**Hand-over after the customer visit: mobile base with collaborative arm**

The customer supplies automation units to builders of test and assembly lines. They want an indoor vehicle carrying a six-axis collaborative arm, to tend several stations where a fixed robot would stand idle. The builders add their own grippers, trays and software. Volume is 200 a year.

- **Arm:** 5 kg payload, at least 750 mm reach from the base axis, joints at 180°/s or faster. Tool face to ISO 9409-1-50-4-M6. The arm must also fit their existing pedestals: four M8 on a 148 mm circle, and two 6 mm pins 146.64 mm apart on a line 10 mm off centre.
- **Controller:** their standard arm controller rides on board: 380 × 350 × 265 mm, 15 kg, in any position.
- **Vehicle:** at most 750 mm wide, 1,000 mm long and 180 kg. The deck is no higher than 500 mm and carries 50 kg.
- **Duty:** 1 m/s, 5 hours at 280 W average, then recharging unattended within 4 hours. Halls are at 10 to 35 °C, with 1 in 12 ramps and 10 mm door sills.
- **Safety:** it drives among people. It must detect them standing or lying, to ISO 3691-4, with stop functions to PL d. It drives only with the arm folded.
- **Handling:** it arrives by crane, with sling legs leaning up to 45°. One person must be able to push a stopped unit clear.

Works cost should stay under €22,000, with no more than €60,000 of tooling in all.

We have our usual machine, sheet-metal, welding, printing and electronics shops. Outside there are foundries, forges, moulders, stampers, extruders and finishers, and the catalogue houses for drives, sensors and controls.

**Design reasoning**

## What the numbers ask for

The arm sets the joint loads and the ramp sets the wheel loads. At the brief's limits the vehicle, deck load and payload weigh 180 + 50 + 5 = 235 kg. On 1 in 12 that needs 235 × 9.81 / 12 = 192 N, plus about 46 N of rolling drag. On 150 mm wheels this is 238 × 0.075 / 2 = 9 N m each.

My mass estimate is 150 kg, or 1,471 N. For lifting I count two legs of four: 736 N each, or 1,040 N at 45°. I take 1,110 N, because the centre of mass is off the middle.

## Choices that shape the robot

| Question | Chosen | Weighed against it | Why it loses |
|---|---|---|---|
| Steering | two driven wheels | four mecanum wheels | two more drives to pay for |
| Wheel support | six wheels on three pivots | rigid chassis | a driven wheel over a hollow loses its load and grip |
| Controller | flat under the front deck | standing on end | the deck rises to 500 or 530 mm, at or over the limit |
| Joints | two sizes, three of each | one large size | see below |
| Joint housings | investment castings | pressure die castings | two die sets strain the tooling budget at 600 a year each |

With large modules in both outer wrist joints, each about 3.3 kg heavier, the shoulder gains 3.3 × 9.81 × (0.784 + 0.886) = 54 N m. That makes 164 N m, above the gear's average limit of 140.

## Six wheels that stay down

Each side rocker pivots under the arm and carries a driven wheel and a rear castor. A cross rocker carries both front castors. The wheel stands 100 mm from its pivot and the castor's swivel axis 115 mm, so the wheel takes about 115 / 215 = 53 % of the pivot's load. I estimate 36 % of the weight on the driven wheels. At a grip of 0.6 that would push with 0.22 of the weight. Driving forward shifts load from the wheels to the rear castors, because the pivots stand 95 mm above the floor, and leaves about 0.18; the ramp needs about 0.10.

At the ramp's foot the front castors are 475 mm ahead of the wheels, and so 475 / 12 = 40 mm higher. Over the 575 mm between pivots this is 3.9°, and the side rockers have 5°.

A 20:1 gearbox on a 3,000 rpm servo gives 150 rpm, or 1.18 m/s.

## Stacking the body

The chassis plate's top is at 128 mm. Above it come 8 mm mounts, the 265 mm controller, a 2 mm gap and a 12 mm deck, which ends at 415 mm. The battery lies behind the controller, under the electronics tray.

The hatch over the controller spans 430 mm between its side screws. If only a 200 mm strip bears 500 N at mid-span, it sags 500 × 430³ / (48 × 70,000 × 28,800) = 0.4 mm, within the gap.

Two laser scanners at opposite corners look out of a slot between the lower panels and the bands under the deck.

## Torque along the arm

The links are 408 and 376 mm, and the wrist offset is 102.5 mm: 886.5 mm of reach. The loads include my link-mass estimates. With the wrist bent, the tool face reaches 784 + √(102.5² + 94²) = 923 mm, which adds about 2 N m at J2 and J3.

| Axis | Needed, N m | Rated / peak, N m |
|---|---|---|
| J1 | acceleration only | 87 / 204 |
| J2 | 43 payload + 67 links = 110 | 87 / 204 |
| J3 | 45 | 87 / 204 |
| J4 | 9, load at the flange's face | 10 / 34 |
| J5 | 5 | 10 / 34 |
| J6 | 2.5, load 50 mm off axis | 10 / 34 |
| Each wheel | 9 | 24 / 60 |

J2 exceeds its rated torque at full stretch but stays under the 140 N m average limit. That stays open: the gear's life must be worked out for the builders' duty, and if it is too short, J2 needs a larger gear and so a third module size. Its motor needs about 1.5 N m with gear losses and gives 2.4 N m continuously at stall. At 100:1, a 4,000 rpm winding allows 240°/s.

Each gear brings its own crossed roller bearing. Its tilting moment still has to be checked against the supplier's rating.

The upper tube is 86 mm across, with 3.5 mm of wall left at its bored ends. Its bending stress there is 110,000 / 17,980 = 6 MPa, before the pin holes.

## Holding without breaking a gear

A friction brake for 1.1 N m, with two faces at 14.3 mm radius and friction 0.35, needs a magnet that lifts 110 N. Instead, a sprung pin drops into a star wheel on the motor shaft. A hard stop could overload the gear, so the star wheel sits in a slip clutch: 0.35 × 160 N × 2 faces × 14.3 mm = 1.6 N m. That lies between the 1.1 N m to be held and the gear's peak of 2.04, both at the motor. The small clutch slips at 0.22 N m.

## Materials and processes at 200 a year

| Pieces | Material | Process, and what it asks |
|---|---|---|
| Joint housings | A356 | investment cast; bores and seats milled |
| Elbow | A356 | sand cast on a core; ends milled |
| Caps, trim rings | ABS | injection moulded; draft on the caps |
| Joint output flanges | 7075-T6 | turned, milled, anodised |
| Foot, tool flange | 6061-T6 | turned from bar |
| Deck, hatch | 6061-T6 | milled from precision plate |
| Motor and output shafts | 42CrMo4 | hardened and ground for lip seals |
| Star wheels; clutch plates | spring steel; stainless 304 | laser cut, flat |
| Frame, rockers | S235 | sawn or laser cut, welded; pivots machined |
| Panels, posts | DC01 | laser cut and bent; no tooling |
| Deck rim | ABS | vacuum formed on one cheap tool |

Gears, motors, bearings, brake solenoids, encoders, wheel drives, castors, scanners, the battery, the spreader with its slings and the portable pack are bought.

## Four wires through six turning joints

One 48 V pair and one CAN pair run from drive board to drive board. They pass loose through hollow shafts, of 12 mm bore in the large joints and 6.5 mm in the small, so that they can twist with the joint. Where the wire gets thinner it leaves through a fused outlet.

The controller's cable reaches the foot through an eye in the hatch that is open to the rear, so the hatch comes off with the cable connected. Wheel cables are tied above the chassis and flex with the rockers.

## Lifting points on the flanks

Four swivel eye bolts, rated 400 kg in every direction, stand out of the sides. With no help from the collar, the M10 screw's root sees 1,110 × 22 / 53.3 = 458 MPa, against 940 for grade 10.9. Fixed eyes would not turn into the pull.

Slings that lean across would press on the sides and the folded arm. So a spreader comes with the robot: a beam 700 mm between its ends, rated 300 kg, and four 750 mm slings from there to the eyes. Each sling runs 130 mm fore or aft and 52 mm outward, and so √(750² − 130² − 52²) = 737 mm up, which is a lean of 11°. The eyes' rings stand 298 mm from the middle and the sides 275 mm, so the slings pass outside. The beam hangs about 243 + 737 = 980 mm above the robot's wheels, over the folded arm's 865 mm. Only the crane's own legs, above the beam, lean up to 45°. The eyes are sized for 45° all the same.

## Building and opening it

The frame is welded and coated first. Rockers, battery, tray and controller follow, then panels, deck and foot. The arm is built upward joint by joint: screws are started in a seat, the flange passes over their heads through keyholes, and is turned. Only the upper arm's two flanges take plain screws, under rubber boots. The battery is plugged in last, through a small rear door.

The brake key needs power, and a flat battery has none to give. So a portable 48 V pack of 2 Ah comes with the robot, with a 5 A fuse and the same plug as the battery. Behind the rear door it takes the battery's place on the main lead, and so can't feed the flat battery. With the breaker on and the power switch off, the brakes draw about 0.5 A while the key is held: enough for 2 / 0.5 = 4 h.

For service, the rim is lifted off over the raised arm, and the hatch draws forward off the controller. The eyes come out before a side panel does.

## Check against the brief

| Target | Result | Verdict |
|---|---|---|
| 5 kg payload | above rated torque: J2 at full stretch, J4 with a long gripper | open: gear life to be worked out, then tested |
| Reach 750 mm | 886.5 mm | met |
| 180°/s | 223°/s slowest | met |
| Tool face, pedestal pattern | as given | met |
| Controller on board | 2 mm under the deck | met |
| Width 750 mm | 639 mm over the eyes | met |
| Length 1,000 mm | 906 mm over the stop buttons | met |
| 180 kg | 150 kg estimated | to be weighed |
| Deck 500 mm, 50 kg | 415 mm; 0.4 mm sag | met |
| 1 m/s | 1.18 m/s | met |
| 5 h at 280 W | 48 × 35 / 280 = 6 h | met with a new battery; to be replaced once it holds less than 5 × 280 / 48 = 29.2 Ah |
| Recharge in 4 h | 35 Ah / 12 A = 2.9 h, if the dock's charger gives 12 A | to be tested |
| 10 to 35 °C | two filtered fans | to be tested |
| 1 in 12 ramp | 9 of 24 N m; 3.9 of 5° | met when taken straight; beyond about 30° askew the cross rocker's 2.5° runs out |
| 10 mm sill | needs a run-up | missed from rest; rolling to be tested |
| People standing or lying | beam at 306 mm | missed for a lying person |
| PL d stops | PL d safety controller and wheel encoders, two channels | to be validated |
| Drives only folded | two safe signals release the wheels | to be tested |
| Crane, legs at 45° | 45° above the supplied spreader, 11° below it | met with the spreader |
| Pushed by one person | one hand holds the key that releases the brakes | to be tested; with a flat battery, the supplied pack must be plugged in first |
| €22,000; €60,000 tooling | two joint sizes, untooled sheet, formed rim | not costed |

From rest on the sill, the front castors need about 0.93 × 480 = 446 N, and the wheels can push with less than 270 N. Even 150 mm castors would need 0.58 × 480 = 278 N, and would lift the deck by 75 mm. Below the slot there is neither sensor nor bumper, so a person lying down could be run over. The scanners must hang head down in a lower slot, with the beam at about 170 mm: over the 150 mm drive wheels, and under the 200 mm of the lying test body in ISO 3691-4. The fans, charging contacts and battery door, now at that height, still have to find new places. The site must still keep lower obstacles off the route. J4 also passes its rated torque once a gripper carries 5 kg more than about 30 mm beyond the flange, so the life of its gear needs a sum too.

The model that follows leaves out the spreader, the portable pack and the charging dock, whose charger has yet to be chosen. It still has the upper slot, and its release waits for the lower scanners. Could your sills be given 1 in 12 wedges, 120 mm long?

design.py (build123d, millimetres) builds the pieces and their assembly, and ends with product, the parts list, where each made piece names the folder of its shop programs. Its other words: bodies: what moves as one, the first standing still; joins: how the copies of a body hold; joints: a tree, each at 0 in the pose drawn; couples: gears, screws, belts and cables; rolls: how it runs on the floor; order: each copy with the way it comes from, and how far; show: about six seconds of the product at work; along: threaded on before the wire is fixed; carries: the load of its use; yearly: how many are made in a year; spec: the ratings, loads, sizes and flows of such a product; drives: what moves each axis; tools: tool points with their payload; harnesses: wires and cables with their ends, holds and runs, cut to length. Part 1 of 4:

FILE: design.py
"""Mobile manipulator: a six-axis 5 kg collaborative arm on a differential-drive vehicle."""
import math
from types import SimpleNamespace

from build123d import *


def corners(x, y):
    return [(i * x, j * y) for i in (-1, 1) for j in (-1, 1)]


POSE = dict(j1=-1.5, j2=90, j3=-142, j4=5, j5=0, j6=0)
LIMIT = dict(j1=360, j2=175, j3=175, j4=175, j5=175, j6=360)
UPPER_ARM, FOREARM, FOREARM_BACK, SHOULDER_Z, TOOL_FACE = 408, 376, 121.5, 122, 94
PAYLOAD = 5

# ---- Joint modules, (J1 to J3, J4 to J6). z runs along the joint toward the cap, x along the branch.
JOINT = dict(
    name=("Large", "Small"),
    barrel=(120, 77), nose=(117, 75), branch=(116, 75), blend=(6, 4),
    end=(-57, -42), top=(80.5, 61.5), rim=(44, 30), slope=(16, 13.5),
    saddle=(80, 50), saddle_top=(-30, -22), saddle_back=(12, 4),  # the shallow step round the nose
    seat=(65, 45.5), spigot=(111, 71), play=(0.1, 0.04), face=(-75.5, -57), plate=(6, 6), neck=(84, 51),
    link_m=(5, 3), link_l=(16, 12), link_n=(12, 10), link_pcd=(98, 61), link_start=(9, 11), link_tap=(12, 7), link_deep=(14.5, 8),
    link_head=((8, 3.5), (5.5, 2)), link_washer=((10, 1), (7, 0.5)),  # ISO 10644: across flats and height; outside and thickness
    keyhole=(10.5, 7.5), twist=(12, 14), well=(40, 25), wire_way=(22, 14), rib=(3, 2), mid_ring=(81, 51),
    cap_wall=(2.5, 2), cap_round=(8, 1.5), bead=(9, 6.5), room=(113, 72), trim=(5, 3.5), skirt=(2, 1.5), stretch=(2, 1.4),  # rubber sleeves are this much under size
    post_n=(4, 3), post_at=(45, 60), post_m=(4, 3), post_l=(45, 35), post_r=(50, 31), post_af=(7, 5.5),
    board=(106, 68), board_flat=(42, 26), board_eye=(20, 12), bundle=(4.8, 4), stand_at=(30, 35), stand_m=(3, 2.5), stand_l=(30, 20), stand_r=(47, 29), stand_af=(5.5, 5),
    hub=(38, 24), hub_boss=(24, 14), hub_pcd=(31, 19), hub_m=(3, 2),
    out_m=(4, 3), out_l=(12, 10), out_n=(12, 8), out_pcd=(60, 36),
    # strain wave gear with its crossed roller bearing
    gear=(25, 14), gear_flange=(110, 70), gear_thick=(8, 7), gear_seat=(-52, -37), gear_body=(90, 54), gear_back=(-33, -24),
    gear_out=(76, 45), gear_face=(-66, -49), gear_eye=(32, 22), gear_m=(4, 3), gear_l=(16, 12), gear_n=(12, 8), gear_pcd=(102, 64),
    cam=(62, 35), cam_m=(2.5, 2), cam_pcd=(25.5, 16),
    # motor, shafts and bearings
    stator=(85, 50), stack=(23, 14), stack_z=(-12, -6), winding=(5.5, 4), air=(63, 35), rotor=(51, 26), sleeve=(93, 56),
    front=((30, 42, 7), (20, 32, 7)), front_z=(-26, -18), rear=((25, 37, 7), (15, 24, 5)), seal=((30, 40, 5), (20, 30, 4)),
    shaft_bore=(20, 11), tube=(15, 8), way=(12, 6.5), tail=((15, 21, 4), (8, 12, 3.5)),
    deck=(19, 14), carrier=(110, 70), carrier_top=(28, 21), carrier_r=(50, 30.5), ring=(40, 22), ring_hub=((32, 21), (20, 14)), lead_r=(39, 23), lead_hole=(10, 6),
    pilot=(90, 70), pilot_z=(18.5, 14), pilot_top=(21.5, 18), ledge=(21.5, 14),  # the carrier's fine-bored pilot, and the face that it is screwed to
    washer=((32, 36.6, 0.4, 1.7), (20, 23.6, 0.3, 1.2)),  # wave springs: bore, outside, thickness, working height
    # brake
    collar=(30, 19), lining=(32, 19), flats=(23.4, 13.6), clutch=((25.3, 32, 1.2, 2), (15.3, 18.6, 0.6, 1)), shim=(35, 21),
    clip=((23.9, 1.2, 3, 4.4), (14.3, 1, 2.2, 3.6)), clip_edge=(1.7, 1.1),  # DIN 471: groove, thickness, back, lug
    pin=(5, 3), pin_out=(7, 6.5), stroke=(6, 3), guide=(3, 2), coil=((12, 20, 22), (11, 11, 15)), foot=((3, 14), (2, 10)), tooth=((6, 3.5), (4, 2.5)),
    rated=(87, 10), peak=(204, 34), speed=(223, 237),
)
LARGE, SMALL = (SimpleNamespace(**{key: pair[i] for key, pair in JOINT.items()}) for i in (0, 1))
RATIO = 100
SPIGOT_H, RECESS = 5, 4.8  # a flange enters its seat, and is turned until the screws' washers are clear of the keyholes' eyes
CLOCK_M, CLOCK_Z, CLOCK_DEEP, CLOCK_SINK = 2.5, 2.4, 6.5, (6, 0.8)  # the radial screw that clocks each flange, and its counterbore in the tool ring
FIT, BOND, PRESS = 0.04, 0.06, 0.01  # play of a pilot, of a bonded seat; interference of a bearing seat
# The rigid wave generator sits without play on the shaft's nose, and these fits keep it within 0.015 of the gear's axis
CLOSE, HOUSING_PRESS = 0.01, 0.02  # play of the gear's pilot and the rear bearing; interference of the front bearing in the aluminium
LEAD_IN, LEAD_ANGLE, SEAL_SINK, TRACK_UNDER = 0.8, 30, 0.3, 0.1  # DIN 3760; the seal's track is under size, so that the bearing passes it freely
BAND_WALL, BAND_GAP, TRIM_PLAY = 1.4, 0.5, 0.3
HUB_T, HUB_L, PILOT = 2, 8, 2
LIP, LIP_H, GASKET, GASKET_GAP, CAP_DRAFT, BEAD_OUT = 0.8, 3.5, 3, 2, 2, 2
CROWN_H, CROWN_IN, FACET_Y, FACET_SLOPE = 2, 2.5, 26, 17  # a small cap's raised crown, bevelled on both sides
RIB_PITCH, RIB_GROOVES, RIB_GROOVE, RIB_DEEP, NAME_FIELD = 4, 24, 1.6, 0.5, (24, 72)  # a large cap's ribbed top, round a plain field
CAM_T, CAM_HUB, CAM_SOCKET, INNER_SEAL, CARRIER_BOSS, SLIDE, PRELOAD = 7, 10, 6, 3, 2, 0.02, 0.2
STAR_T, STAR_TEETH, LINING_T, CLUTCH_T, SHIM_T, CLIP_PLAY, PIN_PLAY = 1.5, 6, 0.5, 1, 0.5, 0.1, 0.1
RING_HUB, RING_T, RING_GAP, READER_H, READER_FOOT, FOOT_OUT = 3, 5, 0.4, 17, (2, 10), 16.5  # a foot's screws: size, pitch, and how far beyond the rings
CARRIER_AT, BRAKE_AT, READER_AT, LEAD_AT = 85, 120, 240, 180
BOARD_T, BLOCK_T = 1.6, 5
CLEAR = {2: 2.4, 2.5: 2.9, 3: 3.4, 4: 4.5, 5: 5.5, 6: 6.6, 8: 9}  # ISO 273 medium
PITCH = {2: 0.4, 2.5: 0.45, 3: 0.5, 4: 0.7, 5: 0.8, 6: 1, 8: 1.25, 10: 1.5}
HEAD = {2: 3.8, 2.5: 4.5, 3: 5.5, 4: 7, 5: 8.5, 6: 10, 8: 13, 10: 16}  # ISO 4762

# ---- Foot, link tubes and tool flange
FOOT_D, FOOT_RIM, FOOT_BOSS, FOOT_BOSS_W, FOOT_FLAT, FOOT_BORE, FOOT_PCD, FOOT_HOLE = 170, 22, 42, 40, 82, 84, 148, 8.5
FOOT_SEAT = SHOULDER_Z + LARGE.face
FOOT_PINS, DOWEL_D, DOWEL_L = [(-73.32, -10), (73.32, -10)], 6, 16
DIAMOND_PLAY, DIAMOND_LAND, DIAMOND_WAIST = 0.02, 1, 4.6  # the second pin's head (e7) takes up 0.06 either way in the holes' distance
DIAMOND_STEM, DIAMOND_STEM_L, DIAMOND_PRESS = 8, 7.5, 0.02  # its shank (r6) is wider than the head, and is shut in under the foot
DECK_PINS = list(zip(FOOT_PINS, (DOWEL_D, DIAMOND_STEM)))
SOCKET_Z, SOCKET_D, SOCKET_PITCH, SOCKET_FLANGE, PLUG_OUT = 21, 22, 27, 35, 32
UPPER_TUBE, FORE_TUBE, TUBE_WALL, FLARE_L, UPPER_PLATE = 86, 75, 4, 28, 7
SEAT_WALL, TUBE_PLAY, PLUG_L, LINK_PIN_D, LINK_PIN_L, LINK_PIN_IN = 3.5, 0.1, 25, 4, 8, 12  # the tubes' ends are bored, bonded and pinned
UPPER_PINS, FORE_PINS = (90, 270), (0,)  # under the flares, and on the forearm's inner side
UPPER_TUBE_L = UPPER_ARM - 2 * (LARGE.seat + UPPER_PLATE)
ELBOW_DROP, ELBOW_END, ELBOW_WALL, ELBOW_THROAT = FOREARM_BACK + LARGE.face, 73, 5, 5.5
ELBOW_ROWS = [(0, 116), (15, 113), (30, 105), (45, 93), (60, 83), (75, 77), (90, 75)]  # angle round the bend, diameter
ELBOW_RING, ELBOW_MOUTH, ELBOW_BORE, BRIDGE_Z, BRIDGE_W = 18, 82, 58, -16, 20
FORE_COLLAR = 11.5
FORE_TUBE_L = FOREARM - ELBOW_END - SMALL.seat - FORE_COLLAR
TOOL_D, TOOL_RING, TOOL_ROOM, TOOL_LEDGE, TOOL_FLOOR, TOOL_PCD, TOOL_START, TOOL_SINK = 75, 7, 54, 20, 24, 63, 29, 3
TOOL_BORE, TOOL_BUNDLE, TOOL_BRIDGE_Z = 46, 3, -7.5
TOOL_L = TOOL_FACE + SMALL.face
TOOL_SPIGOT, TOOL_SPIGOT_H, TOOL_RECESS, TOOL_BOLTS, TOOL_DEEP = 63, 7, 31.5, 50, 6  # ISO 9409-1-50-4-M6
TOOL_SOCKET_Z, TOOL_BOARD, TOOL_BOARD_PCD, TOOL_BOARD_AT = -13.5, 52, 46, (70, 150, 290)
TOOL_SOCKET_M, TOOL_SOCKET_PITCH, SPOT_D, SPOT_DEEP, CAP_D, CAP_RIBS = 8, 0.5, 12, 0.6, 12, 24  # the mounting thread of an IEC 61076-2-104 receptacle
TOOL_NETS = ["VTOOL", "GND", "IO1", "IO2", "IO3", "IO4", "AI1", "AI2"]
TOOL_PLUGS = {"J1": (-16.5, -5), "J2": (-16.5, 3.5), "J3": (4, 0)}
ENCODER_NETS = ["+3V3", "GND", "SCK", "MISO", "CS1", "CS2"]

# ---- Vehicle: body
WIDTH, CORNER, POST_W = 550, 30, 33
LENGTH = 850
SKIRT_Z, SILL_Z, SOFFIT_Z, BAND_Z, DECK_Z, ARM_Y = 25, 273, 315, 381, 415, 190  # upper faces, but for the skirt's edge
SHEET_T, PANEL_T, SEAM, CLINCH_HOLE, CLINCH_H, DRIVER_HOLE = 2, 1.5, 1, 5.4, 2, 6
PANEL_LIP, PANEL_HEM, PANEL_SCREW_IN, END_SCREWS, SIDE_SCREWS = 15, 11, 10, (-130, 130), (-260, 0, 260)
BRACKET_W, BRACKET_LEG, BRACKET_IN, BRACKET_AT = 30, 32, 22, (-160, 160)
# A lower panel hangs by its lip. Its brackets pass under the chassis with a gap, and their grommets float 2.5 either way on shoulder screws
SIDE_BRACKET_AT, BRACKET_GAP, BRACKET_EYE, PANEL_PIN = (-280, 280), 4, 9, (6, 10)
DOOR_AT, DOOR, DOOR_WAY, DOOR_SCREWS = (195, 145), (130, 130), (110, 100), [(0, -57.5), (0, 57.5)]  # over the battery's plug
BAND_SCREWS, BAND_TAB, CONTROL_Z = [(-226, 0), (226, 0)], (29, 50), 348
STOP_HOLE, BUTTON_HOLE = 22.3, 19.2  # IEC 60947-5-1, and a 19 mm bush
STOP_X, ANTENNA_X, BUTTON_X, SWITCH_X, ANTENNA_L, ANTENNA_SWIVEL = -195, 158, 120, 195, 160, (0, -8)
WINDOW, WINDOW_SLOT, PANEL_BOARD, PANEL_BOARD_X, PANEL_STAND, BOARD_SCREWS = (162, 26), (124, 14), (204, 44), 72, 8, [(-97, 17), (97, 17)]
STRIP_L, STRIP_Y, STRIP_LIP, STRIP_SCREW, STRIP_SCREWS = 400, 380, 22, 15, (-90, -30, 30, 90)
DECK_W, DECK_L, DECK_T, REBATE, RIM_WALL, RIM_ROUND = 480, 780, 12, 15, 2.7, 26
EYE_Y, EYE_Z, EYE_BOSS_D, EYE_BOSS_L, EYE_DEEP = 130, 243, 25, 46, 20  # a boss is as wide as the collar of its eye
EYE_M, EYE_SHANK, EYE_NECK, EYE_NECK_H, EYE_PLAY, EYE_GAP = 10, 15, 13, 6, 0.1, 0.3  # a swivel eye's screw tightens on its neck, round which the ring turns
EYE_RING, EYE_BAR, EYE_OUT, EYE_COLLAR_H = 25, 9, 22, 11  # the ring's opening, its section, and its middle above the boss
DECK_R, DECK_SINK = 25, 6.5
DECK_EYE, DECK_EYE_Y, DECK_GATE = 25, ARM_Y - FOOT_FLAT - PLUG_OUT - 4, 9  # the arm's cable leaves the hatch by a gate, and follows its plug for 10
HATCH_Y, DECK_BOSS_D, DECK_BOSS_DEEP = 104, 12, 14  # where the hatch over the controller and its plugs ends; tapped bosses in the rails
LOCATORS, LOCATOR_DEEP = [(-190, 290), (-140, 290)], 13
# ---- Vehicle: frame and running gear
CHASSIS_Z, CHASSIS_T, TUBE, TUBE_T, FRAME_X, FRAME_Y, UPRIGHT_Y, BEAMS = 128, 8, 30, 3, 215, 335, 320, (130, 250)
RAIL_Z = DECK_Z - DECK_T - TUBE / 2
UPRIGHT_L = RAIL_Z - TUBE / 2 - CHASSIS_Z
DECK_SCREWS = [(i * FRAME_X, y) for i in (-1, 1) for y in (-FRAME_Y, HATCH_Y - 30, HATCH_Y + 30, ARM_Y, FRAME_Y)] + [(x, y) for x in (-110, 110) for y in (-FRAME_Y, *BEAMS, FRAME_Y)]
RIM_SCREWS = [(i * (DECK_W - REBATE) / 2, y) for i in (-1, 1) for y in (-280, 0, 280)] + corners(130, (DECK_L - REBATE) / 2)
WHEEL_Y, WHEEL_D, WHEEL_W, TRACK, AXLE_D, KEY_W, KEY_L, WHEEL_RATIO = 130, 150, 40, 480, 20, 6, 28, 20
# The body stands on three pivots: two side rockers under the arm, each with a drive wheel and a rear castor, and a cross rocker on the front castors.
ROCKER_X, ROCKER_T, ROCKER_EYE, PIVOT_Y, PIVOT_Z, PIVOT_D, BUSH_D, LUG_T, LUG_PLAY = 205, 20, 80, 230, 95, 12, 14, 8, 1.5
ROCKER_HUB, ROCKER_BELLY, ROCKER_CROWN, PAD_LAP = (25, 80), PIVOT_Z - 25, 50, 25
ROCK, CROSS_ROCK = 5, 2.5  # the foot of a 1 in 12 ramp takes 3.9 degrees; a sill of 10 under one front castor 1.4
MOTOR_PILOT, MOTOR_PCD, GEAR_D, GEAR_L, GEAR_WINDOW, MOTOR_W, MOTOR_L = 50, 66, 78, 65, 44, 60, 115
CASTOR_H, CASTOR_D, CASTOR_TRAIL, CASTOR_PITCH, PAD, PAD_T = 95, 75, 22, 58, (90, 80), 8
CASTOR_X, CASTOR_Y = 200, 345
# ---- Vehicle: electrics
CONTROLLER, CONTROLLER_Y, MOUNT_H, STUD, MOUNTS = (380, 350, 265), -135, 8, 18, corners(150, 80)
BATTERY, BATTERY_Y, BATTERY_SCREWS = (300, 220, 135), 230, corners(163, 55)
TRAY, TRAY_Y, TRAY_T, TRAY_LEDGE, TRAY_HOLE = (396, 256), 250, 3, 18, (-72, 360)
TRAY_SCREWS, TRAY_STUDS = ([(i * 190, y) for i in (-1, 1)] for y in (85, 280))  # the screws lie under the hatch
TRAY_STUD, TRAY_SHIFT = (5.5, 8.5), 10  # DIN 923 M4: shoulder and head; how far the tray slides under the heads
WELL_Y, WELL = 88, (150, 60)
LOOM_Y, LOOM_PLATE, LOOM_WINDOW, LOOM_TIE_Z, EDGE_TIE = 48, (320, 20, 150), (270, 55), 215, (190, 100)
SCANNER, SCANNER_AT, SCANNER_SCREWS, SCANNER_HEAD, SCANNER_UP = (80, 80, 95), (232, 382), [(24, -29), (-29, 24)], 62, 39
FAN_Z, FAN, FAN_PITCH, FILTER_T = 205, 80, 71.5, 2
CHARGE_Z, CHARGE_PLATE, CONTACT, CONTACT_X, CONTACT_SCREW, CHARGE_SCREWS = 200, (150, 80, 10), (40, 50, 6), 30, 15, corners(67, 30)
CONTACTS, CONTACT_SLEEVE, TERMINAL_WASHER = [(-CONTACT_X, 0), (CONTACT_X, 0)], (6, 12, 13), (5.3, 11, 1.2)  # bore, outside, length
UNITS = {  # middle on the tray, and width, depth, height
    "Wheel drive": ((-90, 165), (170, 80, 40)), "Safety controller": ((100, 165), (160, 80, 40)),
    "Contactor": ((-119, 335), (42, 76, 45)), "Converter": ((-21, 335), (50, 80, 40)),
    "Computer": ((67, 335), (110, 80, 40)), "Radio": ((160, 335), (60, 80, 30)),
}
BREAKER_GUARD, RELEASE_X, GRIP = (18, 30, 10), -100, (110, 45, 30)
CASES = {"Battery": BATTERY, "Controller": CONTROLLER, "Breaker": (38, 64, 45), **{name: size for name, (at, size) in UNITS.items()}}
CONTACTOR_STEP, LOOM_X, TIE_MOUNT, COLLAR = -50, 247, (19, 5), 2
PLUGS = {"ferrule": (17, 8), "SB50": (35.5, 16), "XT60": (15.5, 8.2), "XT90": (21, 10.5), "RJ45": (13.5, 13), "SMA": (8, 8), "M8 8": (11, 11), "Mega-Fit 2x2": (13, 13), "Mega-Fit 2x3": (18.5, 13),
         **{f"Micro-Fit 2x{n}": (3 * n + 0.9, 6.9) for n in (1, 2, 3, 4, 6)}}
PORTS = {  # plug, face, and its place there: x and y on the top (pins along x, or "top y" along y), x and height on front and rear
    "Battery": {"out": ("SB50", "rear", -120, 40), "charge": ("XT60", "rear", 0, 100), "bus": ("Micro-Fit 2x1", "front", -135, 100)},
    "Breaker": {"in": ("ferrule", "front", 0, 33), "out": ("ferrule", "top", 0, -20), "fused": ("Micro-Fit 2x1", "top", 0, 10), "release": ("Micro-Fit 2x2", "top", 0, 24)},
    "Contactor": {"front": ("ferrule", "top y", 0, -27), "middle": ("ferrule", "top", -6, -8), "rear": ("ferrule", "top y", 0, 27), "coil": ("Micro-Fit 2x2", "front", 0, 15)},
    "Converter": {"in": ("Micro-Fit 2x1", "top", 10, -28), "remote": ("Micro-Fit 2x1", "front", -14, 30), "out": ("Micro-Fit 2x4", "front", 8, 15)},
    "Wheel drive": {"supply": ("ferrule", "top", -55, 0), "control": ("Micro-Fit 2x2", "rear", -35, 15), "bus": ("Micro-Fit 2x1", "rear", 70, 28), "fan": ("Micro-Fit 2x1", "front", -75, 20),
                    "left motor": ("Mega-Fit 2x3", "front", -32, 20), "right motor": ("Mega-Fit 2x3", "front", 40, 20),
                    "battery": ("Micro-Fit 2x1", "front", -55, 20), "release": ("Micro-Fit 2x1", "top", 40, 5), "speed": ("Micro-Fit 2x4", "top y", 70, 0)},
    "Safety controller": {"control": ("Micro-Fit 2x6", "rear", 10, 15), "arm": ("Micro-Fit 2x3", "front", -55, 28), "front scanner": ("M8 8", "front", -10, 15), "rear scanner": ("M8 8", "front", 35, 15),
                          "fan": ("Micro-Fit 2x1", "front", 68, 20), "stop": ("Micro-Fit 2x3", "top", 68, -15), "network": ("RJ45", "top", 45, 15),
                          "rear stop": ("Micro-Fit 2x2", "top", 10, 15), "speed": ("Micro-Fit 2x4", "top y", -65, 0), "release": ("Micro-Fit 2x1", "top", -30, 20),
                          "left encoder": ("Micro-Fit 2x4", "front", -30, 10), "right encoder": ("Micro-Fit 2x4", "front", 12, 10)},
    "Computer": {"supply": ("Micro-Fit 2x1", "front", 38, 15), "bus": ("Micro-Fit 2x1", "front", -40, 28), "network": ("RJ45", "top", 15, -30), "panel": ("Micro-Fit 2x4", "top", 43, 5)},
    "Radio": {"supply": ("Micro-Fit 2x1", "front", 0, 15), "Computer": ("RJ45", "top", -19, -30), "Safety controller": ("RJ45", "top", 0, -30), "Controller": ("RJ45", "top", 19, -30),
              "left": ("SMA", "top", -5, 30), "right": ("SMA", "top", 18, 20)},
    "Controller": {"supply": ("XT90", "rear", -168, 218), "arm": ("Mega-Fit 2x2", "rear", -62, 200), "safety": ("Micro-Fit 2x3", "rear", 60, 200), "network": ("RJ45", "rear", 170, 222)},
}
PANEL_NETS = ["+24V", "GND", "START", "RESET", "WAKE", "RUN", "FAULT", "CHARGING"]
PANEL_PLUGS = {"J1": (40, 10), "J2": (-62, 9), "J3": (62, -9), "J4": (62, 9)}

ADD, CUT = Mode.ADD, Mode.SUBTRACT
UP = (Align.CENTER, Align.CENTER, Align.MIN)


# ---- Features that many pieces share

def polar(r, angle, z=0):
    return Vector(r * math.cos(math.radians(angle)), r * math.sin(math.radians(angle)), z)


def ring_of(pcd, count, start=0, z=0):
    return [polar(pcd / 2, start + 360 * k / count, z) for k in range(count)]


def outline(rows):
    """Radius and z round a turned section, from rows of diameter, z and an optional chamfer."""
    points, out = [Vector(row[0] / 2, row[1]) for row in rows], []
    for k, (row, p) in enumerate(zip(rows, points)):
        beside = (points[k - 1], points[(k + 1) % len(points)])
        out += [p + (q - p).normalized() * row[2] for q in beside] if len(row) > 2 else [p]
    return [(p.X, p.Y) for p in out]


def turned(rows, mode=ADD):
    with BuildSketch(Plane.XZ, mode=Mode.PRIVATE) as section:
        with BuildLine():
            Polyline(*outline(rows), close=True)
        make_face()
    revolve(section.sketch, Axis.Z, mode=mode)


def disc(d, z0, z1, mode=ADD):
    with Locations((0, 0, min(z0, z1))):
        Cylinder(d / 2, abs(z1 - z0), align=UP, mode=mode)


def block(x0, x1, y0, y1, z0, z1, mode=ADD):
    with Locations(((x0 + x1) / 2, (y0 + y1) / 2, (z0 + z1) / 2)):
        Box(abs(x1 - x0), abs(y1 - y0), abs(z1 - z0), mode=mode)


def holes(places, d, z0, z1):
    with Locations(*places):
        disc(d, z0, z1, CUT)


def hexagon(across_flats, z0, z1, mode=ADD):
    with BuildSketch(Plane.XY.offset(z0), mode=Mode.PRIVATE) as section:
        RegularPolygon(across_flats / 2, 6, major_radius=False)
    extrude(section.sketch, z1 - z0, mode=mode)


def sleeve(inner, outer, length):
    with BuildPart() as piece:
        disc(outer, 0, length)
        disc(inner, 0, length, CUT)
    return piece.part


def link_ring(s, z=0):
    return ring_of(s.link_pcd, s.link_n, s.link_start, z)


def post_ring(s, z=0):
    return ring_of(2 * s.post_r, s.post_n, s.post_at, z)


def stand_ring(s):
    return ring_of(2 * s.stand_r, 3, s.stand_at)


def clock_place(radius):
    return Plane((radius, 0, CLOCK_Z), x_dir=(0, 1, 0), z_dir=(1, 0, 0)).location


def cut_seat(s, place):
    """The seat for a flange: its recess, the ring of tapped holes and the hole for the clocking screw."""
    with Locations(place):
        disc(s.spigot, 0, RECESS + 1, CUT)
        with Locations((0, 0, RECESS - 0.4)):
            Cone(s.spigot / 2, s.spigot / 2 + 0.4, 0.4, align=UP, mode=CUT)
        holes(link_ring(s), s.link_m, -s.link_deep, 0)
        holes([clock_place(s.spigot / 2)], CLEAR[CLOCK_M], -1, 5)


def cut_keyholes(s):
    """Keyhole slots through a flange whose face lies on z = 0."""
    with BuildSketch(mode=Mode.PRIVATE) as slots:
        for k in range(s.link_n):
            angle = s.link_start + 360 * k / s.link_n
            SlotArc(Edge.make_three_point_arc(*(polar(s.link_pcd / 2, angle + s.twist * f) for f in (0, 0.5, 1))), CLEAR[s.link_m])
        with Locations(*ring_of(s.link_pcd, s.link_n, s.link_start + s.twist)):
            Circle(s.keyhole / 2)
    extrude(slots.sketch, s.plate, dir=(0, 0, 1), mode=CUT)


def cut_clock_thread(s):
    holes([clock_place(s.spigot / 2)], CLOCK_M, -CLOCK_DEEP, 1)


# ---- Joint module: made pieces

def seat_plane(s):
    return Plane((s.seat, 0, 0), x_dir=(0, 0, 1), z_dir=(1, 0, 0))


def rim_plane(s, rise=0):
    return Plane((0, 0, s.rim + rise), x_dir=Vector(1, 0, 0).rotate(Axis.Y, -s.slope), z_dir=Vector(0, 0, 1).rotate(Axis.Y, -s.slope))


def housing_skin(s, stock=0):
    """The T-shaped outer body; stock is the foundry's allowance on its two machined ends."""
    with BuildPart() as lip:
        for rise in (-LIP_H - 1, 1):
            radius = s.barrel / 2 + LIP * (1 + rise / LIP_H)
            with BuildSketch(rim_plane(s, rise)):
                Ellipse(radius / math.cos(math.radians(s.slope)), radius, rotation=180)
        loft(ruled=True)
    with BuildPart() as saddle:
        with Locations(Location((-s.saddle_back, 0, s.saddle_top - s.saddle), (90, 0, 0))):
            Cylinder(s.saddle, 2 * s.barrel)
        split(bisect_by=Plane.XY.offset(s.end - 2), keep=Keep.TOP)
        Cylinder(s.nose / 2, 3 * s.barrel, mode=CUT)
        fillet(saddle.edges().filter_by(GeomType.BSPLINE), s.barrel - s.nose)
        Cylinder(s.barrel / 2 + 0.5, 3 * s.barrel, mode=Mode.INTERSECT)
    with BuildPart() as skin:
        Cylinder(s.barrel / 2, 2 * s.barrel, rotation=(0, 0, 180))
        with Locations(Rot(0, 90, 0)):
            disc(s.branch, 0, s.seat + RECESS + stock)
        fillet(skin.edges().filter_by(GeomType.BSPLINE), s.blend)
        add(lip.part)
        split(bisect_by=rim_plane(s), keep=Keep.BOTTOM)
        split(bisect_by=Plane.XY.offset(s.end - stock), keep=Keep.TOP)
        add(saddle.part, mode=CUT)
    return skin.part


def branch_pockets(s):
    """The cast pockets between the seat's rings and ribs, and the well that leads the wires to the board."""
    start = seat_plane(s).offset(RECESS + 5)
    with BuildPart() as pockets:
        with BuildSketch(start):
            Circle(s.spigot / 2 - s.rib)
            Circle((s.mid_ring + s.rib) / 2, mode=CUT)
            with PolarLocations(s.link_pcd / 2, s.link_n, s.link_start):
                Rectangle(s.well, 2 * s.link_m, mode=CUT)
            Circle((s.mid_ring - s.rib) / 2)
            Circle(s.well / 2 + s.rib, mode=CUT)
            with PolarLocations(s.mid_ring / 4, s.link_n, 180 / s.link_n):
                Rectangle(s.mid_ring / 2, s.rib, mode=CUT)
            with Locations((s.mid_ring / 4, 0)):
                Rectangle(s.mid_ring / 2 - s.rib, s.wire_way + 2 * s.rib, mode=CUT)
        extrude(amount=-(RECESS + 5 + s.seat / 3))
        Cylinder(s.barrel / 2, 2 * s.barrel, mode=CUT)
        with BuildSketch(start):
            Circle(s.well / 2)
            with Locations(((s.mid_ring - s.rib) / 4, 0)):
                RectangleRounded((s.mid_ring - s.rib) / 2, s.wire_way, s.wire_way / 3)
        extrude(amount=-(RECESS + 5 + s.seat - s.sleeve / 2))
    return pockets.part


def seal_z(s):
    return s.front_z - 1 - s.seal[2]


def housing_bores(s):
    """From the output end: gear flange, gear body, seal, shoulder; then front bearing, windings, stator, carrier and the room under the cap."""
    web, floor = s.front_z + s.front[2], seal_z(s) - SEAL_SINK
    return [(s.gear_flange + 0.4, s.end, s.gear_seat), (s.gear_body, s.gear_seat, floor), (s.seal[1], floor, s.front_z - 1),
            (s.front[1] - 4, s.front_z - 1, s.front_z), (s.front[1] - HOUSING_PRESS, s.front_z, web), (s.stator - 2, web, s.stack_z),
            (s.stator + BOND, s.stack_z, s.pilot_z), (s.pilot, s.pilot_z, s.pilot_top), (s.room, s.pilot_top, s.top)]


def housing_mouths(s):
    """Diameter and z of each lead-in: for gear and seal, which come from the output end; for carrier, stator and front bearing, which come from the cap's."""
    bores = housing_bores(s)
    return [bores[k][:2] for k in (1, 2)] + [bores[k][::2] for k in (7, 6, 4)]


def housing_rows(s):
    rows = []
    for d, z0, z1 in housing_bores(s):
        wide = d + 2 * LEAD_IN * math.tan(math.radians(LEAD_ANGLE))
        rows += [(wide, z0), (d, z0 + LEAD_IN)] if (d, z0) in housing_mouths(s) else [(d, z0)]
        rows += [(d, z1 - LEAD_IN), (wide, z1)] if (d, z1) in housing_mouths(s) else [(d, z1)]
    return [(0, s.end), *rows, (0, s.top)]


def housing(s):
    skin, ribs = housing_skin(s), branch_pockets(s)
    with BuildPart() as piece:
        add(skin)
        add(ribs, mode=CUT)
        turned(housing_rows(s), CUT)
        cut_seat(s, seat_plane(s).location)
        holes(ring_of(s.gear_pcd, s.gear_n), s.gear_m, s.gear_seat, s.gear_seat + 3 * s.gear_m)
        holes(ring_of(2 * s.carrier_r, 3, CARRIER_AT), s.post_m, s.ledge - 3 * s.post_m, s.ledge)
    return piece.part


def cap_radius(s, z):
    return s.barrel / 2 - (z - s.rim) * math.tan(math.radians(CAP_DRAFT))


def scallops(s, width, z):
    """The drafted screw recesses in a cap's edge."""
    with BuildSketch(Plane.XY.offset(z), mode=Mode.PRIVATE) as slots:
        with PolarLocations(s.post_r + 10, s.post_n, s.post_at):
            SlotCenterToCenter(20, width)
    extrude(slots.sketch, 10, taper=-CAP_DRAFT, mode=CUT)


def cap_body(s, wall):
    """The cap's drum and top, so far inside its skin."""
    shoulder = s.top - wall - (CROWN_H if s is SMALL else 0)
    with BuildPart() as body:
        Cone(cap_radius(s, 0) - wall, cap_radius(s, shoulder) - wall, shoulder, align=UP)
        fillet(body.edges().sort_by(Axis.Z)[-1], max(s.cap_round - wall, 0.5))
        if s is SMALL:
            crown = cap_radius(s, shoulder) - CROWN_IN - wall / 2
            with Locations((0, 0, shoulder)):
                Cone(crown, crown - CROWN_H, CROWN_H, align=UP)
            for side in (-1, 1):
                split(bisect_by=Plane((0, side * FACET_Y, s.top - wall), z_dir=Vector(0, 0, 1).rotate(Axis.X, -side * FACET_SLOPE)), keep=Keep.BOTTOM)
    return body.part


def cut_ribs(s):
    with BuildSketch(Plane.XY.offset(s.top), mode=Mode.PRIVATE) as grooves:
        with GridLocations(RIB_PITCH, 0, RIB_GROOVES, 1):
            Rectangle(RIB_GROOVE, s.barrel)
        Rectangle(*NAME_FIELD, mode=CUT)
    extrude(grooves.sketch, RIB_DEEP, dir=(0, 0, -1), taper=30, mode=CUT)


def cap_skin(s):
    body = cap_body(s, 0)
    with BuildPart() as bead:
        Cone(cap_radius(s, 0) + BEAD_OUT, cap_radius(s, s.top) + BEAD_OUT, s.top, align=UP)
        split(bisect_by=rim_plane(s, s.bead), keep=Keep.BOTTOM)
        fillet(bead.edges().filter_by(GeomType.ELLIPSE), BEAD_OUT + 1)
    with BuildPart() as skin:
        add(body)
        add(bead.part)
        if s is LARGE:
            cut_ribs(s)
        scallops(s, HEAD[s.post_m] + 1.5, s.carrier_top + s.post_l + s.cap_wall)
    return skin.part


def cap_room(s):
    body = cap_body(s, s.cap_wall)
    with BuildPart() as room:
        add(body)
        scallops(s, HEAD[s.post_m] + 1.5 + 2 * s.cap_wall, s.carrier_top + s.post_l)
    return room.part


def cap_plane(s):
    return rim_plane(s).offset(GASKET_GAP)  # the foam gasket is squeezed by a third


def cap(s):
    skin, room = cap_skin(s), cap_room(s)
    with BuildPart() as piece:
        add(skin)
        add(room, mode=CUT)
        split(bisect_by=cap_plane(s), keep=Keep.TOP)
        holes(post_ring(s), CLEAR[s.post_m], s.carrier_top + s.post_l - 1, s.top)
    return piece.part


def gasket(s):
    stretch = 1 / math.cos(math.radians(s.slope))
    with BuildPart() as piece:
        with BuildSketch():
            Ellipse((s.barrel / 2 + LIP) * stretch, s.barrel / 2 + LIP)
            Ellipse(s.room / 2 * stretch, s.room / 2, mode=CUT)
        extrude(amount=GASKET)
    return piece.part


def flange_rim(s):
    return [(s.spigot - s.play, 0, 0.5), (s.spigot - s.play, SPIGOT_H), (s.branch - 0.5, SPIGOT_H), (s.branch - 0.5, s.plate), (s.neck, s.plate)]


def output_flange_rows(s):
    back = s.gear_face - s.face
    return [(s.hub, 0, 0.3), *flange_rim(s), (s.neck, back + PILOT, 0.5), (s.gear_out + FIT, back + PILOT, 0.4), (s.gear_out + FIT, back),
            (s.hub_boss, back), (s.hub_boss, HUB_T, 0.3), (s.hub, HUB_T)]


def output_flange(s):
    with BuildPart() as piece:
        turned(output_flange_rows(s))
        cut_keyholes(s)
        cut_clock_thread(s)
        holes(ring_of(s.out_pcd, s.out_n), CLEAR[s.out_m], 0, s.gear_face - s.face)
        holes(ring_of(s.out_pcd, s.out_n), 2 * s.out_m, 0, s.out_m + 0.5)
        holes(ring_of(s.hub_pcd, 4, 45), s.hub_m, 0, s.gear_face - s.face)
    return piece.part


def shaft_hub_rows(s):
    return [(s.way, 0, 1), (s.hub - 0.2, 0, 0.3), (s.hub - 0.2, HUB_T), (s.hub_boss - FIT, HUB_T), (s.hub_boss - FIT, HUB_L, 0.4),
            (s.tube + BOND, HUB_L, 0.3), (s.tube + BOND, HUB_T), (s.way, HUB_T)]


def shaft_hub(s):
    with BuildPart() as piece:
        turned(shaft_hub_rows(s))
        holes(ring_of(s.hub_pcd, 4, 45), CLEAR[s.hub_m], 0, HUB_T)
    return piece.part


def output_shaft_length(s):
    return tail_z(s) + RING_GAP + RING_T - s.face - HUB_T


def output_shaft_rows(s):
    d, length = s.tube - SLIDE / 2, output_shaft_length(s)
    return [(s.way, 0), (d, 0), (d, length, 0.25), (s.way, length)]


def output_shaft(s):
    """Carries the output's angle back to the encoder, and keeps the wires off the motor shaft.
    It is hardened for the inner seal, and ground for this and for the tail bearing, which holds it true while its bond cures."""
    with BuildPart() as piece:
        turned(output_shaft_rows(s))
    return piece.part


def rear_z(s):
    return s.deck - CARRIER_BOSS


def star_z(s):
    return s.carrier_top + 1


def clutch_z(s):
    """Where the clutch's two plates lie, each with a lining between it and the star wheel."""
    return star_z(s) - LINING_T - CLUTCH_T, star_z(s) + STAR_T + LINING_T


def flats_z(s):
    return clutch_z(s)[0] - 0.5


def ring_z(s):
    return clutch_z(s)[1] + CLUTCH_T + s.clutch[3] + SHIM_T


def groove_z(s):
    return ring_z(s) + RING_T - CLIP_PLAY, ring_z(s) + RING_T + s.clip[1]


def tail_z(s):
    return groove_z(s)[1] + s.clip_edge


def motor_shaft_rows(s, stock=0):
    """The nose with the seal's hardened track, both bearing seats (k5) and the tail are ground in one holding; stock is what the lathe leaves on them."""
    nose, tail, web, seat_end = s.gear_back - CAM_SOCKET, tail_z(s), s.front_z + s.front[2], rear_z(s) + s.rear[2]
    front, rear, slide, pocket = s.front[0] + PRESS + stock, s.rear[0] + PRESS + stock, s.rear[0] - SLIDE, s.tail[1] + BOND / 2
    tail_end = [(rear, tail, 0.3)] if stock else [(rear, seat_end), (slide, seat_end), (slide, tail, 0.3)]
    track = s.front[0] - TRACK_UNDER + stock
    return [(s.tail[1], nose, 0.3), (track, nose, 0.6), (track, s.front_z - 1), (front, s.front_z - 0.5), (front, web), (s.front[0] + 3, web), (s.front[0] + 3, s.stack_z - 2),
            (s.rotor + 2, s.stack_z - 2), (s.rotor + 2, s.stack_z), (s.rotor - BOND, s.stack_z), (s.rotor - BOND, s.stack_z + s.stack, 0.5),
            (s.rear[0] + 2.5, s.stack_z + s.stack), (s.rear[0] + 2.5, rear_z(s)), (rear, rear_z(s)), *tail_end,
            (pocket, tail, 0.3), (pocket, tail - s.tail[2]), (s.shaft_bore, tail - s.tail[2]), (s.shaft_bore, nose + INNER_SEAL), (s.tail[1], nose + INNER_SEAL)]


def motor_shaft(s):
    low, high = groove_z(s)
    with BuildPart() as piece:
        turned(motor_shaft_rows(s))
        turned([(s.clip[0], low), (s.rotor, low), (s.rotor, high), (s.clip[0], high)], CUT)
        with PolarLocations(0, 2):  # the flats that drive the clutch plates
            block(s.flats / 2, s.rear[0], -s.rear[0], s.rear[0], flats_z(s), tail_z(s), CUT)
        holes(ring_of(s.cam_pcd, 4), s.cam_m, s.gear_back - CAM_SOCKET, s.gear_back - CAM_SOCKET + 6)
    return piece.part


def foot_screws(s):
    """Size and places of the screws of solenoid and read head."""
    return [(m, [Vector(s.ring / 2 + FOOT_OUT, side * pitch / 2).rotate(Axis.Z, angle) for side in (-1, 1)]) for angle, (m, pitch) in ((BRAKE_AT, s.foot), (READER_AT, READER_FOOT))]


def pin_place(s):
    return polar(s.ring / 2 + s.pin_out, BRAKE_AT)


def carrier_rows(s):
    seat, boss, floor = s.rear[1] + CLOSE, s.rear[1] + 6, rear_z(s) + s.rear[2] + s.washer[3]  # the bearing slides against its wave washer
    return [(seat, rear_z(s), 0.4), (boss, rear_z(s), 0.5), (boss, s.deck), (s.pilot - SLIDE, s.deck, 0.3), (s.pilot - SLIDE, s.pilot_top), (s.carrier - 1, s.pilot_top),
            (s.carrier - 1, s.carrier_top, 0.3), (s.rear[1] - 4, s.carrier_top), (s.rear[1] - 4, floor), (seat, floor)]


def carrier(s):
    span = (s.deck, s.carrier_top)
    with BuildPart() as piece:
        turned(carrier_rows(s))
        with BuildSketch(Plane.XY.offset(s.deck)):
            with Locations((s.board_flat + s.wire_way, 0)):
                RectangleRounded(2 * s.wire_way, s.wire_way, 4)
        extrude(amount=s.carrier_top - s.deck, mode=CUT)
        holes(ring_of(2 * s.carrier_r, 3, CARRIER_AT), CLEAR[s.post_m], *span)
        holes(post_ring(s), s.post_m, *span)
        holes(stand_ring(s), s.stand_m, *span)
        for m, spots in foot_screws(s):
            holes(spots, m, *span)
        holes([polar(s.lead_r, LEAD_AT)], s.lead_hole, *span)
        if s is LARGE:  # the dropped pin's tip enters here, so that it is borne on both sides of the star wheel
            holes([pin_place(s)], s.pin + PIN_PLAY, *span)
    return piece.part


def wire_x(s):
    return (s.sleeve + s.carrier) / 4 - 0.5


def cable_block(s):
    """Is clipped round the threaded wires by its slit, above the rim, and slid down into the carrier's notch"""
    with BuildPart() as piece:
        with BuildSketch():
            with Locations((s.board_flat + s.wire_way, 0)):
                RectangleRounded(2 * s.wire_way, s.wire_way, 4)
            Circle(s.carrier / 2 - 0.2, mode=Mode.INTERSECT)
            with Locations((wire_x(s), 0)):
                Circle(s.bundle / 2, mode=CUT)
                Rectangle(s.wire_way, 0.6, align=(Align.MIN, Align.CENTER), mode=CUT)
        extrude(amount=BLOCK_T)
    return piece.part


def star_wheel(s):
    """The brake's pin drops between its teeth and bears on a flank; the drive unloads the tooth before the pin is pulled.
    Between its linings (friction 0.35) it slips at 1.6 N m (small: 0.22), midway between what the joint must hold and its gear's peak.
    That is set on a torque gauge by the shim behind the spring: each 0.1 makes 0.08 N m (small: 0.024)"""
    root, tip, (wide, narrow) = s.lining / 2 + 1.5, s.ring / 2 + s.pin_out + 2, s.tooth
    with BuildPart() as piece:
        with BuildSketch() as star:
            Circle(root)
            with PolarLocations(0, STAR_TEETH, BRAKE_AT + 180 / STAR_TEETH):
                Polygon((root - 1, -wide / 2), (tip, -narrow / 2), (tip, narrow / 2), (root - 1, wide / 2), align=None)
            fillet([v for v in star.vertices() if Vector(v).length < root + 1], 2)
            Circle(s.rear[0] / 2 + 0.15, mode=CUT)
        extrude(amount=STAR_T)
    return piece.part


def clutch_plate(s):
    """Keyed to the motor shaft by its flats"""
    with BuildSketch() as bore:
        Circle(s.rear[0] / 2 + 0.1)
        Rectangle(s.flats + 0.2, s.lining, mode=Mode.INTERSECT)
    with BuildPart() as piece:
        disc(s.lining, 0, CLUTCH_T)
        extrude(bore.sketch, CLUTCH_T, mode=CUT)
    return piece.part


def trim_ring_rows(s):
    bore, skirt = s.gear_flange + TRIM_PLAY, s.nose - 2 * BAND_WALL
    return [(bore + 0.15, 0), (s.nose, 0), (s.nose - 0.2, -s.trim), (skirt, -s.trim), (skirt, -s.trim - s.skirt), (bore, -s.trim - s.skirt)]


def trim_ring(s):
    with BuildPart() as piece:
        turned(trim_ring_rows(s))
    return piece.part


def band_width(s):
    return s.end - s.trim - s.face - s.plate - BAND_GAP


def band(s):
    return sleeve(s.nose - 2 * BAND_WALL - s.stretch, s.nose, band_width(s))


def board_plugs(s):
    """48 V and CAN toward the branch (J1, J3) and the hollow shaft (J2 or, fused, J8; J4); motor and thermistor (underneath), brake and encoders."""
    beside = polar(s.board / 2 - 8, BRAKE_AT)
    return {"J1": (s.board_flat - 12, -4), "J2": (0, 1.2 * s.board_eye), "J3": (s.board_flat - 6, 4.5), "J4": (0, -s.board_eye / 2 - 8),
            "J5": (-s.lead_r, 0), "J6": (round(beside.X), round(beside.Y)), "J7": (round(beside.X), -round(beside.Y)),
            "J8": (s.board_eye - 2, 1.5 * s.board_eye), "J9": (11 - s.lead_r, 22)}


def drive_board(s):
    with BuildPart() as piece:
        with BuildSketch():
            Circle(s.board / 2)
            Circle(s.board_eye / 2, mode=CUT)
            with Locations((s.board_flat + 10, 0)):
                RectangleRounded(20, s.wire_way + 8, 2, mode=CUT)
            with PolarLocations(s.post_r + 5, s.post_n, s.post_at):
                SlotCenterToCenter(10, s.post_af + 2.5, mode=CUT)
            with Locations(polar(s.board / 2, BRAKE_AT), polar(s.board / 2, READER_AT)):
                Circle(3, mode=CUT)
        extrude(amount=BOARD_T)
        holes(stand_ring(s), s.stand_m + 0.2, 0, BOARD_T)
    return piece.part


def make_large_housing():
    return housing(LARGE)


def make_small_housing():
    return housing(SMALL)


def make_large_cap():
    return cap(LARGE)


def make_small_cap():
    return cap(SMALL)


def make_large_gasket():
    return gasket(LARGE)


def make_small_gasket():
    return gasket(SMALL)


def make_large_output_flange():
    return output_flange(LARGE)


def make_small_output_flange():
    return output_flange(SMALL)


def make_large_shaft_hub():
    return shaft_hub(LARGE)


def make_small_shaft_hub():
    return shaft_hub(SMALL)


def make_large_output_shaft():
    return output_shaft(LARGE)


def make_small_output_shaft():
    return output_shaft(SMALL)


def make_large_motor_shaft():
    return motor_shaft(LARGE)


def make_small_motor_shaft():
    return motor_shaft(SMALL)


def make_large_carrier():
    return carrier(LARGE)


def make_small_carrier():
    return carrier(SMALL)


def make_large_cable_block():
    return cable_block(LARGE)


def make_small_cable_block():
    return cable_block(SMALL)


def make_large_star_wheel():
    return star_wheel(LARGE)


def make_small_star_wheel():
    return star_wheel(SMALL)


def make_large_clutch_plate():
    return clutch_plate(LARGE)


def make_small_clutch_plate():
    return clutch_plate(SMALL)


def make_large_trim_ring():
    return trim_ring(LARGE)


def make_small_trim_ring():
    return trim_ring(SMALL)


def make_large_band():
    return band(LARGE)


def make_small_band():
    return band(SMALL)


def make_large_drive_board():
    return drive_board(LARGE)


def make_small_drive_board():
    return drive_board(SMALL)


# ---- Joint module: bought units

def gear_case(s):
    front = s.gear_face + PILOT + 1
    with BuildPart() as piece:
        turned([(s.gear_out + 0.6, front), (s.gear_body, front, 0.5), (s.gear_body, s.gear_seat - s.gear_thick), (s.gear_flange, s.gear_seat - s.gear_thick, 0.3),
                (s.gear_flange, s.gear_seat), (s.gear_body - CLOSE, s.gear_seat), (s.gear_body - CLOSE, s.gear_back, 0.8), (s.cam + 2.4, s.gear_back),
                (s.cam + 2.4, s.gear_seat - 0.7), (s.gear_out + 0.6, s.gear_seat - 0.7)])
        holes(ring_of(s.gear_pcd, s.gear_n), CLEAR[s.gear_m], front, s.gear_seat)
    return piece.part


def gear_output(s):
    """The bearing's inner ring with the flexspline's cup."""
    with BuildPart() as piece:
        turned([(s.gear_eye, s.gear_face), (s.gear_out, s.gear_face, 0.5), (s.gear_out, s.gear_seat - 1), (s.cam + 1.8, s.gear_seat - 1),
                (s.cam + 1.8, s.gear_back), (s.cam + 0.6, s.gear_back), (s.cam + 0.6, s.gear_seat + 1), (s.gear_eye, s.gear_seat + 1)])
        holes(ring_of(s.out_pcd, s.out_n), s.out_m, s.gear_face, s.gear_face + 9)
    return piece.part

def wave_generator(s):
    socket, hub, front = s.front[0] - TRACK_UNDER, s.front[0] + 5, s.gear_back - CAM_HUB
    with BuildPart() as piece:
        turned([(s.shaft_bore, front), (hub, front, 0.5), (hub, s.gear_back - CAM_T), (s.cam, s.gear_back - CAM_T, 0.5), (s.cam, s.gear_back), (socket, s.gear_back, 0.3),
                (socket, s.gear_back - CAM_SOCKET), (s.shaft_bore, s.gear_back - CAM_SOCKET)])
        holes(ring_of(s.cam_pcd, 4), CLEAR[s.cam_m], front, s.gear_back - CAM_SOCKET)
    return piece.part


def stator(s):
    with BuildPart() as piece:
        turned([(s.air, 0), (s.air + 1, 0), (s.air + 1, -s.winding, 1.5), (s.stator - 4, -s.winding, 1.5), (s.stator - 4, 0), (s.stator, 0),
                (s.stator, s.stack), (s.stator - 2, s.stack), (s.stator - 2, s.stack + s.winding, 0.5), (s.air + 1, s.stack + s.winding, 1.5),
                (s.air + 1, s.stack), (s.air, s.stack)])
    return piece.part


def rotor(s):
    with BuildPart() as piece:
        turned([(s.rotor, 0, 0.3), (s.air - 1.2, 0), (s.air - 1.2, s.stack), (s.rotor, s.stack, 0.3)])
    return piece.part


def raceway(d, width):
    floor = d - (1 if width > 4 else 0.5)
    return [(d, width / 2 - 1), (floor, width / 2 - 1), (floor, width / 2 + 1), (d, width / 2 + 1)]


def inner_ring(bore, outside, width):
    land = bore + 0.32 * (outside - bore)
    with BuildPart() as piece:
        turned([(bore, 0, 0.3), (land, 0), *raceway(land, width), (land, width), (bore, width, 0.3)])
    return piece.part


def outer_ring(bore, outside, width):
    inside, shield = bore + 0.32 * (outside - bore) + 0.1, outside - 0.3 * (outside - bore)
    with BuildPart() as piece:
        turned([(inside, 0.3), (shield, 0.3), (shield, 0), (outside, 0, 0.3), (outside, width, 0.3), (shield, width), (shield, width - 0.3), (inside, width - 0.3),
                *((d, width / 2 + 0.95 * (width / 2 - z)) for d, z in raceway(inside, width))])
    return piece.part


def shaft_seal(shaft, seat, width):
    shaft, outside = shaft - TRACK_UNDER, seat + 0.2  # DIN 3760: the rubber jacket is over size
    with BuildPart() as piece:
        turned([(outside, 0), (outside, width, 0.4), (shaft + 2, width), (shaft, 1.2), (shaft, 0.8), (shaft + 3, 0.5), (shaft + 4, width - 1.2), (outside - 2.4, width - 1.2), (outside - 2.4, 0)])
    return piece.part


def inner_seal(s):
    """Keeps the gear's grease out of the gap between the two shafts."""
    shaft, outside = s.tube - SLIDE / 2, s.tail[1] + 0.2
    with BuildPart() as piece:
        turned([(outside, 0), (outside, INNER_SEAL, 0.3), (shaft + 1, INNER_SEAL), (shaft, 1), (shaft, 0.6), (shaft + 1.2, 0.4), (shaft + 2, 2), (outside - 1.6, 2), (outside - 1.6, 0)])
    return piece.part


def wave_spring(bore, outside, thick, height):
    wave = (height + PRELOAD - thick) / 2
    edges = [Edge.make_spline([polar(d / 2, a, wave * (1 + math.cos(math.radians(3 * a)))) for a in range(0, 360, 10)], periodic=True) for d in (bore, outside)]
    with BuildPart() as piece:
        extrude(Face.make_surface_from_curves(*edges), thick, dir=(0, 0, 1))
    return piece.part


def thrust_collar(s):
    return sleeve(s.rear[0] + 0.1, s.collar, clutch_z(s)[0] - rear_z(s) - s.rear[2])


def clutch_lining(s):
    return sleeve(s.rear[0] + 0.2, s.lining, LINING_T)


def circlip(groove, thick, back, lug):
    r = groove / 2
    with BuildPart() as piece:
        with BuildSketch():
            with Locations((0, 0.2 * back)):
                Circle(r + 0.8 * back)
            Rectangle(2.8 * lug, r + lug, align=(Align.CENTER, Align.MAX))
            Circle(r + lug, mode=Mode.INTERSECT)
            Circle(r, mode=CUT)
            Rectangle(0.9 * lug, 2 * r, align=(Align.CENTER, Align.MAX), mode=CUT)
            with Locations(*(polar(r + lug / 2, side * math.degrees(0.95 * lug / (r + lug / 2)) - 90) for side in (-1, 1))):
                Circle(0.22 * lug, mode=CUT)  # for the pliers
        extrude(amount=thick)
    return piece.part


def set_screw_place(radius):
    return Plane((radius, 0, RING_HUB / 2), x_dir=(0, 1, 0), z_dir=(1, 0, 0)).location


def encoder_ring(s, bore, hub):
    with BuildPart() as piece:
        turned([(bore, 0, 0.2), (hub, 0), (hub, RING_HUB), (s.ring, RING_HUB), (s.ring, RING_T), (bore, RING_T)])
        holes([set_screw_place(0)], 2, 0, hub)
    return piece.part


def unit_foot(m, pitch, width, height):
    """The foot that solenoid and read head stand on; their origin lies between its two screws."""
    block(-6.5, m + 1, -pitch / 2 - m - 1, pitch / 2 + m + 1, 0, 2)
    block(-6.5, -3.5, -width / 2, width / 2, 0, height)
    holes([(0, -pitch / 2), (0, pitch / 2)], CLEAR[m], 0, 2)


def brake_solenoid(s):
    x, (deep, width, height) = s.pin_out - FOOT_OUT, s.coil
    with BuildPart() as piece:
        unit_foot(*s.foot, width, height)
        block(x - deep / 2, x + deep / 2, -width / 2, width / 2, 4, height)
        holes([(x, 0)], s.pin + PIN_PLAY, 4, height - 1)
        holes([(x, 0)], s.pin + 2 + PIN_PLAY, 4 + s.guide, height - 1)
    return piece.part


def brake_pin(s):
    neck, top = 4 + s.guide + s.stroke, s.coil[2] - 1
    with BuildPart() as piece:
        turned([(0, 3.6), (s.pin, 3.6, 0.4), (s.pin, neck), (s.pin + 2, neck), (s.pin + 2, top), (0, top)])
    return piece.part


def make_read_head():
    with BuildPart() as piece:
        unit_foot(*READER_FOOT, 11, READER_H)
        block(0.5 - FOOT_OUT, -3.5, -5.5, 5.5, 4.5, READER_H)
    return piece.part


def standoff(m, length, across_flats):
    with BuildPart() as piece:
        hexagon(across_flats, 0, length)
        disc(m, -6, 0)
        disc(m, length - 8, length, CUT)
    return piece.part


# ---- Foot, links and tool flange

def foot_rows():
    top = FOOT_SEAT + RECESS
    return [(FOOT_BORE, 0, 0.5), (FOOT_D, 0, 0.5), (FOOT_D, FOOT_BOSS), (LARGE.barrel, FOOT_BOSS), (LARGE.barrel, top, 0.4),
            (LARGE.spigot, top, 0.4), (LARGE.spigot, FOOT_SEAT), (FOOT_BORE, FOOT_SEAT, 0.5)]


def socket_plane():
    return Plane((0, -FOOT_FLAT, SOCKET_Z), x_dir=(1, 0, 0), z_dir=(0, -1, 0))


def make_foot():
    with BuildPart() as piece:
        turned(foot_rows())
        with BuildSketch(Plane.XY.offset(FOOT_RIM)) as step:
            Circle(FOOT_D)
            Circle(LARGE.barrel / 2 + 1, mode=CUT)
            with Locations((0, -FOOT_D)):
                Rectangle(FOOT_BOSS_W, 2 * FOOT_D, mode=CUT)
            fillet([v for v in step.vertices() if -FOOT_FLAT < v.Y < -1], 9)
        extrude(amount=FOOT_BOSS - FOOT_RIM, mode=CUT)
        block(-FOOT_D, FOOT_D, -FOOT_D, -FOOT_FLAT, 0, FOOT_BOSS, CUT)
        cut_seat(LARGE, Location((0, 0, FOOT_SEAT), (0, 0, 90)))
        holes(ring_of(FOOT_PCD, 4, 45), FOOT_HOLE, 0, FOOT_RIM)
        holes(FOOT_PINS, DOWEL_D, 0, FOOT_RIM)  # H7
        with Locations(socket_plane()):
            disc(SOCKET_D, -FOOT_FLAT / 2 - 5, 0, CUT)
            holes(corners(SOCKET_PITCH / 2, SOCKET_PITCH / 2), 3, -8, 0)
    return piece.part


def link_pins(d, angles, *heights):
    """Places on a tube's skin, z outward, of the pins that clock its end fittings and back up their bond."""
    return [Plane(polar(d / 2, angle, z), x_dir=(0, 0, 1), z_dir=polar(1, angle)).location for z in heights for angle in angles]


def link_tube_rows(d, length):
    seat, bore, deep = d - 2 * SEAT_WALL, d - 2 * TUBE_WALL, PLUG_L + 1
    return [(seat, 0, 0.3), (d, 0), (d, length), (seat, length, 0.3), (seat, length - deep), (bore, length - deep), (bore, deep), (seat, deep)]


def link_tube(d, length, angles):
    with BuildPart() as piece:
        turned(link_tube_rows(d, length))
        holes(link_pins(d, angles, LINK_PIN_IN, length - LINK_PIN_IN), LINK_PIN_D, -LINK_PIN_L, 1)
    return piece.part


def make_link_pin():
    with BuildPart() as piece:
        turned([(0.6 * LINK_PIN_D, -LINK_PIN_L), (LINK_PIN_D, -LINK_PIN_L, 0.4), (LINK_PIN_D, 0, 0.4), (0.6 * LINK_PIN_D, 0)])
        block(0, LINK_PIN_D, -0.25, 0.25, -LINK_PIN_L, 0, CUT)
    return piece.part


def upper_flange_rows():
    plug = UPPER_TUBE - 2 * SEAT_WALL - TUBE_PLAY
    return [(LARGE.well + 10, 0, 1), (LARGE.spigot - LARGE.play, 0, 0.5), (LARGE.spigot - LARGE.play, UPPER_PLATE, 0.5), (plug, UPPER_PLATE),
            (plug, UPPER_PLATE + PLUG_L, 1), (UPPER_TUBE - 16, UPPER_PLATE + PLUG_L, 0.5), (UPPER_TUBE - 16, UPPER_PLATE), (LARGE.well + 10, UPPER_PLATE, 1)]


def make_upper_flange():
    with BuildPart() as piece:
        turned(upper_flange_rows())
        holes(link_ring(LARGE), CLEAR[LARGE.link_m], 0, UPPER_PLATE)
        holes(link_pins(UPPER_TUBE, UPPER_PINS, UPPER_PLATE + LINK_PIN_IN), LINK_PIN_D, -2 * LINK_PIN_L, 0)
        cut_clock_thread(LARGE)
    return piece.part


def make_upper_tube():
    return link_tube(UPPER_TUBE, UPPER_TUBE_L, UPPER_PINS)


def flare_rows():
    d = LARGE.branch
    return [(d - 4.5, 0), (d, 0), (d - 1.5, 7), (d - 5, 12), (UPPER_TUBE + 5, FLARE_L), (UPPER_TUBE - LARGE.stretch, FLARE_L), (UPPER_TUBE - LARGE.stretch, FLARE_L - 3), (d - 10, 11), (d - 6.5, 7)]


def make_flare():
    """The boot that hides the upper arm's screws."""
    with BuildPart() as piece:
        turned(flare_rows())
        fillet([e for e in piece.edges().filter_by(GeomType.CIRCLE) if 0 < e.arc_center.Z < FLARE_L and 2 * e.radius > LARGE.branch - 6], 10)
    return piece.part


def elbow_end_plane():
    """Where the forearm's tube begins."""
    return Plane((ELBOW_END, 0, -ELBOW_DROP), x_dir=(0, 0, 1), z_dir=(1, 0, 0))


def elbow_bend(wall):
    pivot = Vector(LARGE.branch / 2 + ELBOW_THROAT, 0, FORE_TUBE / 2 + ELBOW_THROAT - ELBOW_DROP)
    with BuildPart() as bend:
        for angle, d in ELBOW_ROWS:
            inward = Vector(1, 0, 0).rotate(Axis.Y, -angle)
            with BuildSketch(Plane(pivot - inward * (ELBOW_THROAT + d / 2), x_dir=inward, z_dir=inward.cross(Vector(0, 1, 0)))):
                Circle(d / 2 - wall)
        loft()
    return bend.part, pivot


def elbow_room(prints=0):
    """The cored hollow; prints are the core's two ends beyond the casting."""
    bend, pivot = elbow_bend(ELBOW_WALL)
    with BuildPart() as room:
        add(bend)
        block(-LARGE.branch, LARGE.branch, -LARGE.branch, LARGE.branch, -ELBOW_RING, 0, CUT)
        disc(ELBOW_MOUTH, -ELBOW_RING - 2, RECESS + prints)
        with Locations(elbow_end_plane()):
            disc(ELBOW_BORE, pivot.X - ELBOW_END - 2, PLUG_L + prints)
    return room.part
